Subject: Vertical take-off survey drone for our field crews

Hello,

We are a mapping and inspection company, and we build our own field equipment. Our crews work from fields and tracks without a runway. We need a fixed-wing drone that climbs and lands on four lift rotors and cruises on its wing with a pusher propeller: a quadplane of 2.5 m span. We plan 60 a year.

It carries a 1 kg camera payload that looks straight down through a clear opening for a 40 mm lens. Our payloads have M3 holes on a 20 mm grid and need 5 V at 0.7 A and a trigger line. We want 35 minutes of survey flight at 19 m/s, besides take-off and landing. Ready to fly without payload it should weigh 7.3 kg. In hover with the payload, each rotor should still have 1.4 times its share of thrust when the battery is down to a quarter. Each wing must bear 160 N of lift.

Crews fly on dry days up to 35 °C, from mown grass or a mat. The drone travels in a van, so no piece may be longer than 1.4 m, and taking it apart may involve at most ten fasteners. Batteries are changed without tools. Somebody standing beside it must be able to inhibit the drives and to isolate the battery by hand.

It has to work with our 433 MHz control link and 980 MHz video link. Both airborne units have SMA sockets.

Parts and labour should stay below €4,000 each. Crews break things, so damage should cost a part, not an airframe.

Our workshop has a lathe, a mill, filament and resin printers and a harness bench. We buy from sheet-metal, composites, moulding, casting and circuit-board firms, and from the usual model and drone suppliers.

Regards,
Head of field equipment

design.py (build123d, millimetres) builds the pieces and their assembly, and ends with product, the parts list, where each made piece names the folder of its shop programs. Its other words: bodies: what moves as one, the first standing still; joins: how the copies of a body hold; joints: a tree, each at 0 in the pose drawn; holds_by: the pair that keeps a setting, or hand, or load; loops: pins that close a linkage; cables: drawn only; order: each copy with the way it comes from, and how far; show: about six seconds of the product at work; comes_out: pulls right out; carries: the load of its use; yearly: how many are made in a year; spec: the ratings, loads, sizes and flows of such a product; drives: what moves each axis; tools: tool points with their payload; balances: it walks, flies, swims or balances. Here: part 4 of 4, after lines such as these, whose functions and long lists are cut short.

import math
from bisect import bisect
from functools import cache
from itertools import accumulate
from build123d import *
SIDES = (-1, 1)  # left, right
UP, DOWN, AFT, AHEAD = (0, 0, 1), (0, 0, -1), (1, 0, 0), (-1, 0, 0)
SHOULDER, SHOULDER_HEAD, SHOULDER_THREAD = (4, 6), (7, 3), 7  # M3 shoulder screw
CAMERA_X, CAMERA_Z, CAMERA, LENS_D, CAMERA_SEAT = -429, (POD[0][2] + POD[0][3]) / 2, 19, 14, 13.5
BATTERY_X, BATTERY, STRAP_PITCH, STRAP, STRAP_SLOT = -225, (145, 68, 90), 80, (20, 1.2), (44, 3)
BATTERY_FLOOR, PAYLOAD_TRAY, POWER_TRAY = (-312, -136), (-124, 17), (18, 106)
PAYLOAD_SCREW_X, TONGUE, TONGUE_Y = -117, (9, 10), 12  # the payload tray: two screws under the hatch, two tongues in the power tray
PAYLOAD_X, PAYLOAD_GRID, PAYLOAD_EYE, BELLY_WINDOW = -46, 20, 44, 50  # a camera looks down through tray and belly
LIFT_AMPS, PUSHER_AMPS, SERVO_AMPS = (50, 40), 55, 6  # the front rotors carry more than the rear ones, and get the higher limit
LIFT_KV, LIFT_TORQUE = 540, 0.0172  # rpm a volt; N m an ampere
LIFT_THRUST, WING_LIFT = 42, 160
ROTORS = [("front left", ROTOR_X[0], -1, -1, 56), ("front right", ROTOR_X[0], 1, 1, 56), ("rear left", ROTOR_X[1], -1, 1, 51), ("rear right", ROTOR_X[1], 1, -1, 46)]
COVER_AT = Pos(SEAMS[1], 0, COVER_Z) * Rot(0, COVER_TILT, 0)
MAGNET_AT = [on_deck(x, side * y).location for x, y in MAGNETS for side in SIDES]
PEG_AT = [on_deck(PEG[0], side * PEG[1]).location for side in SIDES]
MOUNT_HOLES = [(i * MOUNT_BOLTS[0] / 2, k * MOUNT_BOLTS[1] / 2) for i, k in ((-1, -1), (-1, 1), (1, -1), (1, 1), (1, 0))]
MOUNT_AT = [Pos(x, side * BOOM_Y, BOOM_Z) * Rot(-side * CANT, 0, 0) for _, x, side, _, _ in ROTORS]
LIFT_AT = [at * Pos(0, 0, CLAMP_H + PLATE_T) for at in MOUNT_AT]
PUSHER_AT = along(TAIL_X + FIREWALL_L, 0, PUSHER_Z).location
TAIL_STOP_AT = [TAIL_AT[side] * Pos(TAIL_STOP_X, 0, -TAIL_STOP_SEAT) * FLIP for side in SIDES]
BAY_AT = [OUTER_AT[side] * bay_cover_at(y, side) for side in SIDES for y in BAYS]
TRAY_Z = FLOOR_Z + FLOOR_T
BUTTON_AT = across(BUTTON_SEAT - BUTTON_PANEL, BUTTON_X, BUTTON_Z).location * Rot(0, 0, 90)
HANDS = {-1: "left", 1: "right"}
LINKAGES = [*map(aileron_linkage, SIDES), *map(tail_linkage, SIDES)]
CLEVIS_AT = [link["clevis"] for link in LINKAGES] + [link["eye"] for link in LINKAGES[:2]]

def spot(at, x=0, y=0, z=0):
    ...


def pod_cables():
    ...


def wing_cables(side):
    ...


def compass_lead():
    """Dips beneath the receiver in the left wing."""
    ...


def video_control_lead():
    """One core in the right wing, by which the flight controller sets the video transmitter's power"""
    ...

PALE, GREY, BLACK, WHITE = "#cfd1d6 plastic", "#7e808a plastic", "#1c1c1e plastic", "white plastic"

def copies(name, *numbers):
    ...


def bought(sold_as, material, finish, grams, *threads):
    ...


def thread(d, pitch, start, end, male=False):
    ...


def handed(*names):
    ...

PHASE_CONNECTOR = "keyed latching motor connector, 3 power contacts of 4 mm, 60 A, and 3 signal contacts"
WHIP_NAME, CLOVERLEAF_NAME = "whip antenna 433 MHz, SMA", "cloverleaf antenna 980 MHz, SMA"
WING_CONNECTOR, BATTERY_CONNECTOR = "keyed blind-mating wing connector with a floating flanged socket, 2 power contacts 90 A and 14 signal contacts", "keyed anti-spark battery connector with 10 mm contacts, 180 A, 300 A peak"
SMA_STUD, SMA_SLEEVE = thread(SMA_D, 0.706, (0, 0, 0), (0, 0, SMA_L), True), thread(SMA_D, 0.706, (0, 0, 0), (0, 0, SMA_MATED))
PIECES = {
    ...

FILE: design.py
    "Pusher plug": bought(PHASE_CONNECTOR, "pa6", "yellow plastic", 8), "Pusher socket": bought(PHASE_CONNECTOR, "pa6", "yellow plastic", 7),
    "Battery": bought("lithium-ion flight battery pack 6S4P of tabless 60 A cells, 22.2 V 18 Ah, 240 A, with thermistor and a protection board that stops charging but never cuts the discharge", "cells in a sleeve", "#2456a8 plastic", 1750),
    "Battery strap": {**bought("hook-and-loop strap 20 x 400", "fabric", "black fabric", 7), "flexible": True},
    "Battery socket": bought(BATTERY_CONNECTOR, "pa6", BLACK, 24), "Battery plug": bought(BATTERY_CONNECTOR, "pa6", BLACK, 24),
    "Wing socket": bought(WING_CONNECTOR, "pa6", BLACK, 12), "Wing plug": bought(WING_CONNECTOR, "pa6", BLACK, 12),
    "Socket screw": bought("shoulder screw 4 x 6, M3, 12.9", "alloy steel 12.9", "blackened steel", 1.7, thread(3, 0.5, (0, 0, 0), (0, 0, -SHOULDER_THREAD), True)),
    "Flight controller": bought("flight controller with damped gyroscopes, accelerometers and barometer, 13 outputs, a current limiter on each 5 V port, 5 V 0.4 A", "circuit board", "#202a44 plastic", 26),
    "Servo regulator": bought("switching servo regulator, 25.2 V in, 6 V 10 A out on four outputs, each with a 2.5 A resettable fuse", "circuit board in a sleeve", BLACK, 21),
    "Compass": bought("three-axis compass module, 5 V 0.01 A", "circuit board in a sleeve", BLACK, 2),
    "Telemetry radio": bought("telemetry radio 2.4 GHz with printed antenna, 5 V 0.1 A", "circuit board in a sleeve", BLACK, 9),
    "Satellite receiver": bought("satellite receiver, 5 V 0.05 A", "ceramic on a circuit board", "#a39a86 plastic", 14),
    "Camera": bought("flight camera 19 mm with brass threads in its sides, 5 V 0.15 A", "pc", BLACK, 9, *(thread(2, 0.4, (0, k * CAMERA / 2, 0), (0, k * (CAMERA / 2 - 4), 0)) for k in SIDES)),
    "Control receiver": bought("control receiver 433 MHz, SMA, 5 V 0.1 A", "aluminium", "black anodised", 13, SMA_STUD),
    "Video transmitter": bought("video transmitter 980 MHz, SMA, 5 V 0.4 A, with a serial control input and a pit mode in which it starts", "aluminium", "black anodised", 16, SMA_STUD),
    "Whip base": bought(WHIP_NAME, "brass", BLACK, 4, SMA_SLEEVE), "Whip": bought(WHIP_NAME, "copper", BLACK, 3),
    "Cloverleaf base": bought(CLOVERLEAF_NAME, "brass", BLACK, 4, SMA_SLEEVE), "Cloverleaf stem": bought(CLOVERLEAF_NAME, "copper", "#d9895c plastic", 6), "Cloverleaf head": bought(CLOVERLEAF_NAME, "copper", "#4aa3d8 plastic", 9),
}

# What holds what

PROPELLERS = ["Clockwise propeller-1", "Anticlockwise propeller-1", "Anticlockwise propeller-2", "Clockwise propeller-2"]
SURFACES = [f"{name}-1" for name in handed("Aileron", "Ruddervator")]
PUSHRODS = copies("Aileron pushrod", 1, 2) + copies("Tail pushrod", 1, 2)
SERVOS = [[f"{name}-{n}", f"{name} arm-{n}"] for name in ("Servo", "Tail servo") for n in (1, 2)]
CLEVISES = [(1, 5), (2, 6), (3,), (4,)]  # on each pushrod
POD_SEGMENTS = [f"Pod {name}-1" for name in ("nose", "front", "centre", "rear", "tail")]


def pairs(name, n):
    """The two copies that belong to the n-th of something."""
    return copies(name, 2 * n - 1, 2 * n)


def fours(name, n):
    return copies(name, *range(4 * n - 3, 4 * n + 1))


def joined(how, first, *others):
    return [[first, other, how] for other in others]


def side_joins(n, hand):
    root, saddle, mid, outer, tip, foot, panel, top, boom = (f"{name} {hand}-1" for name in ("Root panel", "Saddle", "Mid panel", "Outer panel", "Wing tip", "Tail foot", "Tail panel", "Tail top", "Boom"))
    return [*joined("glue", f"Main spar-{n}", root, saddle, mid, f"Spar plug-{n}"), *joined("glue", f"Rear spar-{n}", root, saddle, mid, f"Rear joiner-{n}"), *joined("glue", f"Outer spar-{n}", f"Spar plug-{n}", outer, tip),
            *joined("glue", saddle, root, mid), *joined("glue", outer, mid, tip), *joined("glue", f"Aileron hinge rod-{n}", mid, tip), *joined("glue", f"Wing plug-{n}", root),
            *joined("press", saddle, *fours("Saddle insert", n)), *joined("glue", f"Tail spar-{n}", foot, panel, top), *joined("glue", panel, foot, top), *joined("glue", f"Tail hinge rod-{n}", foot, top),
            *joined("glue", boom, *fours("Lead tape", n)), *joined("glue", top, "Top spar-1"), *joined("glue", saddle, f"Boom dowel-{n}"),
            [foot, boom, "clamp"], [foot, f"Tail stop insert-{n}", "press"], [f"Servo plug-{n}", f"Servo-{n}", "glue"], [f"Servo plug-{n + 2}", foot, "glue"]]


# Screws that enter metal threads on motors, booms and trays get a thread-locker that is safe for plastics; it is not listed
JOINS = [
    *(join for k, pair in enumerate(zip(POD_SEGMENTS, POD_SEGMENTS[1:])) for join in [[*pair, "glue"], *([pin, segment, "glue"] for pin in pairs("Seam pin", k + 1) for segment in pair)]),
    *joined("glue", "Pod nose-1", *pairs("Hatch magnet", 1), "Battery floor-1"),
    *joined("glue", "Pod front-1", *pairs("Hatch magnet", 2), *pairs("Landing pad", 1), "Battery floor-1"),
    *joined("glue", "Pod centre-1", "Wing joiner-1", "Wing tie-1", "Satellite receiver-1"),
    *joined("glue", "Pod rear-1", *pairs("Landing pad", 2)), *joined("glue", "Pod tail-1", *pairs("Landing pad", 2), "Wing tie-2"),
    *joined("glue", "Hatch front-1", "Hatch rear-1", *pairs("Hatch magnet", 3), *pairs("Hatch peg", 1)), *joined("glue", "Hatch rear-1", *pairs("Hatch magnet", 4)),
    ["Cover insert-1", "Pod centre-1", "press"], *joined("press", "Pod rear-1", "Cover insert-2", *fours("Socket insert", 1)), *joined("press", "Avionics shelf-1", *fours("Shelf insert", 1)),
    *joined("press", "Pod front-1", *pairs("Payload insert", 1)), *joined("press", "Power tray-1", *fours("Tray insert", 1), *fours("Post insert", 1)),
    *joined("press", "Pusher mount-1", *pairs("Mount insert", 1), *fours("Firewall insert", 1)), *joined("press", "Wing tie-1", *pairs("Tie insert", 1)), *joined("press", "Wing tie-2", *pairs("Tie insert", 2)),
    ["Battery plug-1", "Battery-1", "glue"], ["Payload socket-1", "Battery floor-1", "glue"], ["Firewall grommet-1", "Firewall-1", "glue"], ["Control receiver-1", "Outer panel left-1", "glue"], ["Video transmitter-1", "Outer panel right-1", "glue"],
    *joined("glue", "Avionics shelf-1", "Telemetry radio-1", "Servo regulator-1"), ["Compass-1", "Control receiver-1", "glue"], ["Tail top left-1", "Tail top right-1", "glue"],
    *(join for strap in pairs("Battery strap", 1) for join in joined("tie", strap, "Battery-1", "Battery floor-1")),
    *joined("tie", "Pusher plug tie-1", "Pusher plug-1", "Pusher mount-1"), ["Pusher plug-1", "Pusher socket-1", "snap"], *([f"Controller plug-{n}", f"Lift speed controller-{n}", "snap"] for n in range(1, 5)),
    *(join for tie in pairs("Pusher controller tie", 1) for join in joined("tie", tie, "Pusher speed controller-1", "Avionics shelf-1")),
    *(join for n in range(1, 5) for tie in pairs("Lift controller tie", n) for join in joined("tie", tie, f"Lift speed controller-{n}", f"Cooling plate-{n}")),
    *([f"Horn-{n}", surface, "glue"] for n, surface in enumerate(SURFACES, 1)), *([f"Clevis pin-{n}", f"Clevis-{n}", "snap"] for n in range(1, len(CLEVIS_AT) + 1)),
    *side_joins(1, "left"), *side_joins(2, "right"),
]

# Order of assembly


def put(names, way=None, travel=20, **more):
    return {"put": [names] if isinstance(names, str) else names, **({"from": list(way), "travel": travel} if way else {}), **more}


def group(name, steps, way, travel):
    return [{"group": name, "steps": steps}, put("@" + name, way, travel)]


def normal(at, way=1):
    return tuple(Plane(at).z_dir * way)


def against(way):
    return tuple(-v for v in way)


def through_hatch(start, back=0):
    """A tray's way out: back out of its pockets, off the rails, forward over the battery floor, and up."""
    return [*([[-back, 0, 0]] if back else []), [0, 0, 8], [BATTERY_X - BATTERY[0] / 2 - start + back, 0, 0], [0, 0, 150]]


def motor_unit(name, n):
    return [f"{name} base-{n}", f"{name} stator-{n}", *pairs(f"{name} bearing", n), f"{name} magnet ring-{n}", f"{name} bell-{n}"]


def clevis_steps(n):
    way = tuple(Plane(CLEVIS_AT[n - 1]).x_dir * -1)
    return [put(f"Clevis nut-{n}", way, 12), put(f"Clevis-{n}", way, 10)]


def servo_steps(n):
    """An aileron's servo goes in alone; a tail servo with its pushrod hooked into the arm."""
    link = LINKAGES[n - 1]
    servo = [put(SERVOS[n - 1], link["out"], 40)] if n < 3 else group(f"{link['name']} drive", [put(PUSHRODS[n - 1]), put(SERVOS[n - 1][1], along=PUSHRODS[n - 1]), put(SERVOS[n - 1][0], against(link["out"]), 10), *clevis_steps(n)], link["out"], 40)
    return [*servo, put(pairs("Servo screw", n), link["out"], 30), put(f"Servo plug-{n}", normal(link["plug"], -1))]


def pin_step(n):
    return put(copies("Clevis pin", *CLEVISES[n - 1]), LINKAGES[n - 1]["span"], 10)


def surface_steps(n, way, travel):
    return group(LINKAGES[n - 1]["name"], [put(SURFACES[n - 1]), put(f"Horn-{n}", LINKAGES[n - 1]["out"], 20)], way, travel)


def wing_steps(n, side):
    hand, out, droop, below = HANDS[side], (0, side, 0), LINKAGES[n - 1]["span"], LINKAGES[n - 1]["out"]
    radio, antenna = (("Control receiver-1", ["Whip base-1", "Whip-1"]), ("Video transmitter-1", ["Cloverleaf base-1", "Cloverleaf stem-1", "Cloverleaf head-1"]))[n - 1]
    return group(f"{hand} wing", [
        put(f"Root panel {hand}-1"), put([f"Main spar-{n}", f"Rear spar-{n}"], out, 260), put(f"Rear joiner-{n}", against(out), 110),
        *group(f"{hand} saddle", [put(f"Saddle {hand}-1"), put([*fours("Saddle insert", n), f"Boom dowel-{n}"], DOWN, 12)], out, 360),
        put(f"Mid panel {hand}-1", out, 310), put(f"Spar plug-{n}", out, 90), put(f"Outer spar-{n}", droop, 90), put(f"Outer panel {hand}-1", droop, 450),
        *surface_steps(n, AFT, 100), put(f"Aileron hinge rod-{n}", droop, 330), put(f"Wing tip {hand}-1", droop, 150),
        *servo_steps(n), put(f"Servo socket-{n}", path=[[8 * v for v in droop], [30 * v for v in below]]),
        put(radio, below, 40), put(f"Antenna nut-{n}", against(below), 12), *([put("Compass-1", below)] if side < 0 else []), put(antenna, against(below), 12),
        put(f"Bay cover-{2 * n - 1}", below, 25),
        *group(f"{hand} stop cover", [put(f"Bay cover-{2 * n}"), put(f"Stop button-{n}", normal(BAY_AT[2 * n - 1]), 15), put(f"Button nut-{n + 1}", normal(BAY_AT[2 * n - 1], -1), 12)], below, 25),
        put(fours("Bay screw", n), normal(BAY_AT[2 * n - 2], -1), 12),
        *group(f"{hand} aileron link", [put(PUSHRODS[n - 1]), *(step for k in CLEVISES[n - 1] for step in clevis_steps(k))], below, 20), pin_step(n),
        put(f"Wing plug-{n}", against(out), 20)], out, 260)  # the leads are drawn from the saddle and the bays to the root, and soldered to the plug there


def socket_steps(n, side):
    """The socket stays in the pod; pushing the wing home mates it."""
    out = (0, side, 0)
    return [put(pairs("Socket insert", n), out), put(f"Wing socket-{n}", out), put(pairs("Socket screw", n), out)]


def tail_steps(n, side):
    hand, down = HANDS[side], against(LINKAGES[n + 1]["span"])
    return group(f"{hand} tail", [
        put(f"Tail top {hand}-1"), put([f"Tail spar-{n}", f"Tail hinge rod-{n}"], down, 25), put(f"Tail panel {hand}-1", down, 280), *surface_steps(n + 2, down, 320),
        *group(f"{hand} foot", [put(f"Tail foot {hand}-1"), put(f"Tail stop insert-{n}", normal(TAIL_STOP_AT[n - 1]), 10)], down, 25), *servo_steps(n + 2), pin_step(n + 2)], (0, side, 0), 80)


def lift_steps(n):
    up, down = normal(MOUNT_AT[n - 1]), normal(MOUNT_AT[n - 1], -1)
    bolts = range(len(MOUNT_HOLES) * (n - 1) + 1, len(MOUNT_HOLES) * n + 1)
    return [put(f"Motor clamp-{n}", up, 20), put(f"Motor clamp-{n + 4}", down, 20),
            *group(f"lift motor {n}", [put(f"Motor plate-{n}"), put(motor_unit("Lift motor", n), up, 10), put(fours("Lift motor screw", n), down, 10)], up, 10),
            *group(f"lift controller {n}", [put(f"Cooling plate-{n}"), put(f"Lift speed controller-{n}", down, 10), put(pairs("Lift controller tie", n), in_place="tied")], down, 10),
            put(copies("Mount bolt", *bolts), up, 40), put(copies("Mount nut", *bolts), down, 10)]


def boom_steps(n, side):
    """The wing's leads hang from the saddle with their plugs; they are laid along the boom, plugged in and taped down."""
    hand = HANDS[side]
    return [put(pairs("Boom clamp", n), DOWN),
            *group(f"{hand} boom", [put(f"Boom {hand}-1"), *lift_steps(n), *lift_steps(n + 2)], DOWN, 60),
            put(pairs("Boom cap", n), DOWN), put(pairs("Clamp plate", n), DOWN, 10), put(fours("Clamp bolt", n), DOWN, 45),
            put(f"Controller plug-{n}", AFT, 14), put(f"Controller plug-{n + 2}", AHEAD, 14), put(fours("Lead tape", n), in_place="wound")]


def pinch_steps(n, side):
    out = (0, side, 0)
    return [put(f"Tail stop screw-{n}", normal(TAIL_STOP_AT[n - 1]), 12), put(f"Pinch washer-{n}", out, 5), put(f"Pinch bolt-{n}", out), put(f"Pinch washer-{n + 2}", against(out), 8), put(f"Pinch nut-{n}", against(out), 8),
            put(f"Servo socket-{n + 2}", AHEAD, 10)]


def propeller_steps(n):
    up = normal(MOUNT_AT[n - 1])
    return [put(PROPELLERS[n - 1], up, 15), put(f"Propeller plate-{n}", up, 10), put(pairs("Propeller screw", n), up, 20)]


DECK_UP, COVER_UP = normal(MAGNET_AT[0]), normal(COVER_AT)
ORDER = [
    put("Pod centre-1"), put(pairs("Seam pin", 3), AFT),
    *group("rear", [put("Pod rear-1"), put("Arming button-1", path=[[0, -25, 0], [60, 0, 0]]), put("Button nut-1", normal(BUTTON_AT))], AFT, 20), put(pairs("Cover insert", 1), COVER_UP),
    put(pairs("Seam pin", 4), AFT), put("Pod tail-1", AFT), put(pairs("Seam pin", 2), AHEAD), put("Pod front-1", AHEAD),
    *group("battery floor", [put("Battery floor-1"), put("Payload socket-1", UP)], AHEAD, 100), put(pairs("Payload insert", 1), UP), put(pairs("Seam pin", 1), AHEAD),
    *group("nose", [put("Pod nose-1"), put("Camera-1", AFT, 240), put("Camera screw-1", (0, -1, 0), 25), put("Camera screw-2", (0, 1, 0), 25)], AHEAD, 110),
    put(fours("Hatch magnet", 1), DECK_UP), put(fours("Landing pad", 1), DOWN, 10),
    {"group": "avionics", "steps": [
        put("Power tray-1"), put(fours("Tray insert", 1) + fours("Post insert", 1), UP), put("Power board-1", UP), put(fours("Standoff", 1), UP),
        *group("shelf", [put("Avionics shelf-1"), put(fours("Shelf insert", 1), UP), put("Flight controller-1", UP), put(fours("Controller screw", 1), UP), put("Telemetry radio-1", UP),
                         put(["Pusher speed controller-1", "Servo regulator-1"], DOWN), put(pairs("Pusher controller tie", 1), in_place="tied")], UP, 10),
        put(fours("Shelf screw", 1), UP)]},
    put("@avionics", path=through_hatch(POWER_TRAY[0])), put(fours("Tray screw", 1), DOWN, 35),
    put("Payload tray-1", path=through_hatch(PAYLOAD_TRAY[0], TONGUE[0])), put(pairs("Payload screw", 1), UP),
    # The motor's plug goes through the mount's bore first. Its leads slip into the firewall's throat, and the motor hangs aside on them while the firewall is screwed on
    *group("pusher", [put("Pusher mount-1"), put("Mount insert-1", (0, -1, 0), 10), put("Mount insert-2", (0, 1, 0), 10), put(fours("Firewall insert", 1), AFT, 10),
                      *group("firewall", [put("Firewall-1"), put("Firewall grommet-1", AHEAD, 5)], AFT, 10), put(fours("Firewall screw", 1), AFT, 12),
                      put(motor_unit("Pusher motor", 1), AFT, 10), put(fours("Pusher motor screw", 1), AHEAD, 40),
                      put("Pusher plug-1", DOWN), put("Pusher plug tie-1", in_place="tied"), put("Pusher socket-1", AHEAD, 14)], AFT, 80),
    put("Mount screw-1", (0, -1, 0)), put("Mount screw-2", (0, 1, 0)), put("Wing joiner-1", (0, 1, 0), 430),
    *(step for n in (1, 2) for step in group(f"wing tie {n}", [put(f"Wing tie-{n}"), put(pairs("Tie insert", n), UP)], (0, 1, 0), 200)),
    put("Satellite receiver-1", UP), put("Avionics cover-1", UP), put(pairs("Cover screw", 1), COVER_UP),
    *socket_steps(1, -1), *socket_steps(2, 1), *wing_steps(1, -1), *wing_steps(2, 1), put(pairs("Front lock screw", 1) + pairs("Rear lock screw", 1), UP),
    *boom_steps(1, -1), *boom_steps(2, 1),
    *group("tail", [put("Top spar-1"), *tail_steps(1, -1), *tail_steps(2, 1)], AFT, 240), *pinch_steps(1, -1), *pinch_steps(2, 1),
    *(step for n in range(1, 5) for step in propeller_steps(n)), put("Pusher propeller-1", AFT, 30), put("Spinner nut-1", AFT),
    # The battery goes in last, and is strapped down before its socket is pushed on
    *group("battery", [put("Battery-1"), put("Battery plug-1", UP)], UP, 150), put(pairs("Battery strap", 1), in_place="tied"), put("Battery socket-1", path=[[16, 0, 0], [0, 0, 60]]),
    *group("hatch", [put("Hatch front-1"), put("Hatch rear-1", AFT), put(fours("Hatch magnet", 2) + pairs("Hatch peg", 1), against(DECK_UP), 10)], DECK_UP, 60),
]

ROTOR_NAMES = [f"{rotor[0]} rotor" for rotor in ROTORS]
LINK_NAMES = [link["name"] for link in LINKAGES]


def hinge(name, on, at, axis, **more):
    return {"name": name, "type": "hinge", "on": on, "moves": name, "at": list(spot(at)), "axis": list(axis), **more}


def flying(lift, push, *surfaces):
    """Turns that the lift rotors and the pusher have made, and the angles of ailerons and ruddervators."""
    return {**dict.fromkeys(ROTOR_NAMES, 360 * lift), "pusher": 360 * push, **dict(zip(LINK_NAMES, surfaces))}


product = {
    "name": "Printed VTOL quadplane, 2.5 m span",
    "yearly": 60,
    "pieces": PIECES,
    "bodies": {
        "airframe": ["Pod centre-1"],
        "hatch": ["Hatch front-1", "Hatch rear-1", *fours("Hatch magnet", 2), *pairs("Hatch peg", 1)],
        **{name: [f"Lift motor bell-{n}", f"Lift motor magnet ring-{n}", PROPELLERS[n - 1], f"Propeller plate-{n}", *pairs("Propeller screw", n)] for n, name in enumerate(ROTOR_NAMES, 1)},
        "pusher": ["Pusher motor bell-1", "Pusher motor magnet ring-1", "Pusher propeller-1", "Spinner nut-1"],
        **{name: [SURFACES[n - 1], f"Horn-{n}"] for n, name in enumerate(LINK_NAMES, 1)},
        **{f"{name} servo": SERVOS[n - 1][1:] for n, name in enumerate(LINK_NAMES, 1)},
        **{f"{name} pushrod": [PUSHRODS[n - 1], *(copy for piece in ("Clevis", "Clevis pin", "Clevis nut") for copy in copies(piece, *CLEVISES[n - 1]))] for n, name in enumerate(LINK_NAMES, 1)},
    },
    "joins": JOINS,
    "joints": [
        *(hinge(name, "airframe", at, normal(at, rotor[3])) for name, at, rotor in zip(ROTOR_NAMES, LIFT_AT, ROTORS)),
        hinge("pusher", "airframe", PUSHER_AT, AHEAD),  # its disc reaches below the pads, so it runs only in the air; pins clock the blades to the index, by which its controller parks and holds them level whenever it gets no throttle
        *(hinge(link["name"], "airframe", link["horn"], link["axis"], range=link["travel"]) for link in LINKAGES),
        *(hinge(f"{link['name']} servo", "airframe", link["servo"], link["axis"] if link in LINKAGES[:2] else link["out"]) for link in LINKAGES),
        *(hinge(f"{link['name']} pushrod", f"{link['name']} servo", link["eye"], link["axis"]) for link in LINKAGES[:2]),
        *(hinge(f"{link['name']} pushrod", f"{link['name']} servo", link["eye"], link["out"], type="ball") for link in LINKAGES[2:]),
        {"name": "hatch", "type": "slide", "on": "airframe", "moves": "hatch", "at": list(spot(PEG_AT[0])), "axis": list(DECK_UP), "range": [0, 150], "comes_out": True, "holds_by": copies("Hatch magnet", 1, 5)},
    ],
    "loops": [{"between": [f"{link['name']} pushrod", link["name"]], "at": list(spot(link["clevis"])), "axis": list(link["axis"]), **({"type": "ball"} if link in LINKAGES[2:] else {})} for link in LINKAGES],
    "drives": [
        *({"joint": name, "by": [f"Lift motor stator-{n}", f"Lift motor magnet ring-{n}"], "rated": 0.61, "peak": round(LIFT_TORQUE * LIFT_AMPS[n > 2], 2), "speed": (8000, 7200)[n > 2] * 6}
          for n, name in enumerate(ROTOR_NAMES, 1)),
        {"joint": "pusher", "by": ["Pusher motor stator-1", "Pusher motor magnet ring-1"], "rated": 0.7, "peak": 1.0, "speed": 9000 * 6},
        *({"joint": name, "by": SERVOS[n - 1], "rated": 0.4, "peak": 0.6, "speed": 400} for n, name in enumerate(LINK_NAMES, 1)),
    ],
    "tools": [{"on": "Payload tray-1", "at": [PAYLOAD_X, 0, TRAY_Z], "payload_kg": 1}],
    "balances": True,
    # Rails. 22.2 V (25.2 full) from the battery through its 180 A connector, a 6 AWG pair and the power board's shunt: with the payload 68 A in hover and 125 A in transition.
    #   The controllers' limits hold the peak to 2 x 50 + 2 x 40 + 55 + 3 = 238 A, which the pack (240 A) and the connector (300 A) bear; nothing cuts the pack off in the air.
    #   Each wing: 10 AWG pair and 90 A connector, then a 14 AWG pair along the boom to the latching 60 A plug of each controller, and three phase leads to its motor.
    #   Pusher: 12 AWG pair to its controller; three phase leads and the index sensor's lead to the latching 60 A plug on the mount.
    # 5 V for the avionics alone, 0.7 A of the 5 A of the power board's step-down converter, with the voltage and current signals, by a six-core lead to the flight controller.
    #   Its ports, each with a current limiter, feed the telemetry radio, satellite receiver, arming button and, in the left wing, control receiver and compass.
    #   Signal leads without a supply reach the pusher's controller, the camera and the payload socket's trigger.
    # 5 V, 2 A from a second converter behind its own fuse, by three red two-core leads: camera 0.15 A, video transmitter 0.4 A through the right wing's connector, and payload socket 0.8 A behind a resettable fuse.
    # 6 V, 10 A from the servo regulator, which the power board feeds through a 5 A fuse; each servo (1.5 A stalled) has an output of its own, fused at 2.5 A, and a plug beside it.
    # Each wing connector carries two 6 V outputs, its radio's 5 V, two controller signals, the aileron and tail servos' signals, the radio's and, on the left, the compass's; on the right, the video transmitter's control. Two more contacts serve its stop button.
    #   The transmitter's bay is cooled by the airstream, so the flight controller holds it in pit mode (0.1 A) on the ground and at 25 mW (0.12 A) in hover; it has full power only in wing-borne flight.
    # The avionics' leads are soldered or plugged on the bench, and the stack goes in with them; the wing sockets and the pusher's are then drawn out of the pod on their loops.
    # Stop: the arming button, the stop button under each outer wing and the radio's stop switch cut all five controllers' throttle, at which the pusher parks; the battery's socket, on top of the pack under the magnetic hatch, isolates everything.
    "cables": [*pod_cables(), *wing_cables(-1), *wing_cables(1), compass_lead(), video_control_lead()],
    "order": ORDER,
    "show": [
        {"move": flying(0, 0, -22, 28, -28, 20), "seconds": 0.7},
        {"move": flying(0, 0, 28, -22, 20, -28), "seconds": 0.8},
        {"move": flying(3, 0, 0, 0, 0, 0), "seconds": 1.5, "steady": True},
        {"move": flying(5, 2, 0, 0, -20, -20), "seconds": 1.2, "steady": True},
        {"move": flying(5, 4, 20, -20, 10, -10), "seconds": 1, "steady": True},
        {"move": flying(5, 6, 0, 0, 0, 0), "seconds": 1, "steady": True},
    ],
    "carries": [{"on": ["Payload tray-1"], "newtons": 10}],
    "spec": {"grams": 8500, "size": [1380, 2500, None], "volts": 22.2,  # grams of the pieces, rounded up; the cables come on top
             "loads": [*({"on": plate, "newtons": LIFT_THRUST, "way": list(UP)} for plate in copies("Motor plate", 1, 3)), {"on": "Mid panel left-1", "newtons": WING_LIFT, "way": list(UP)}]},
}
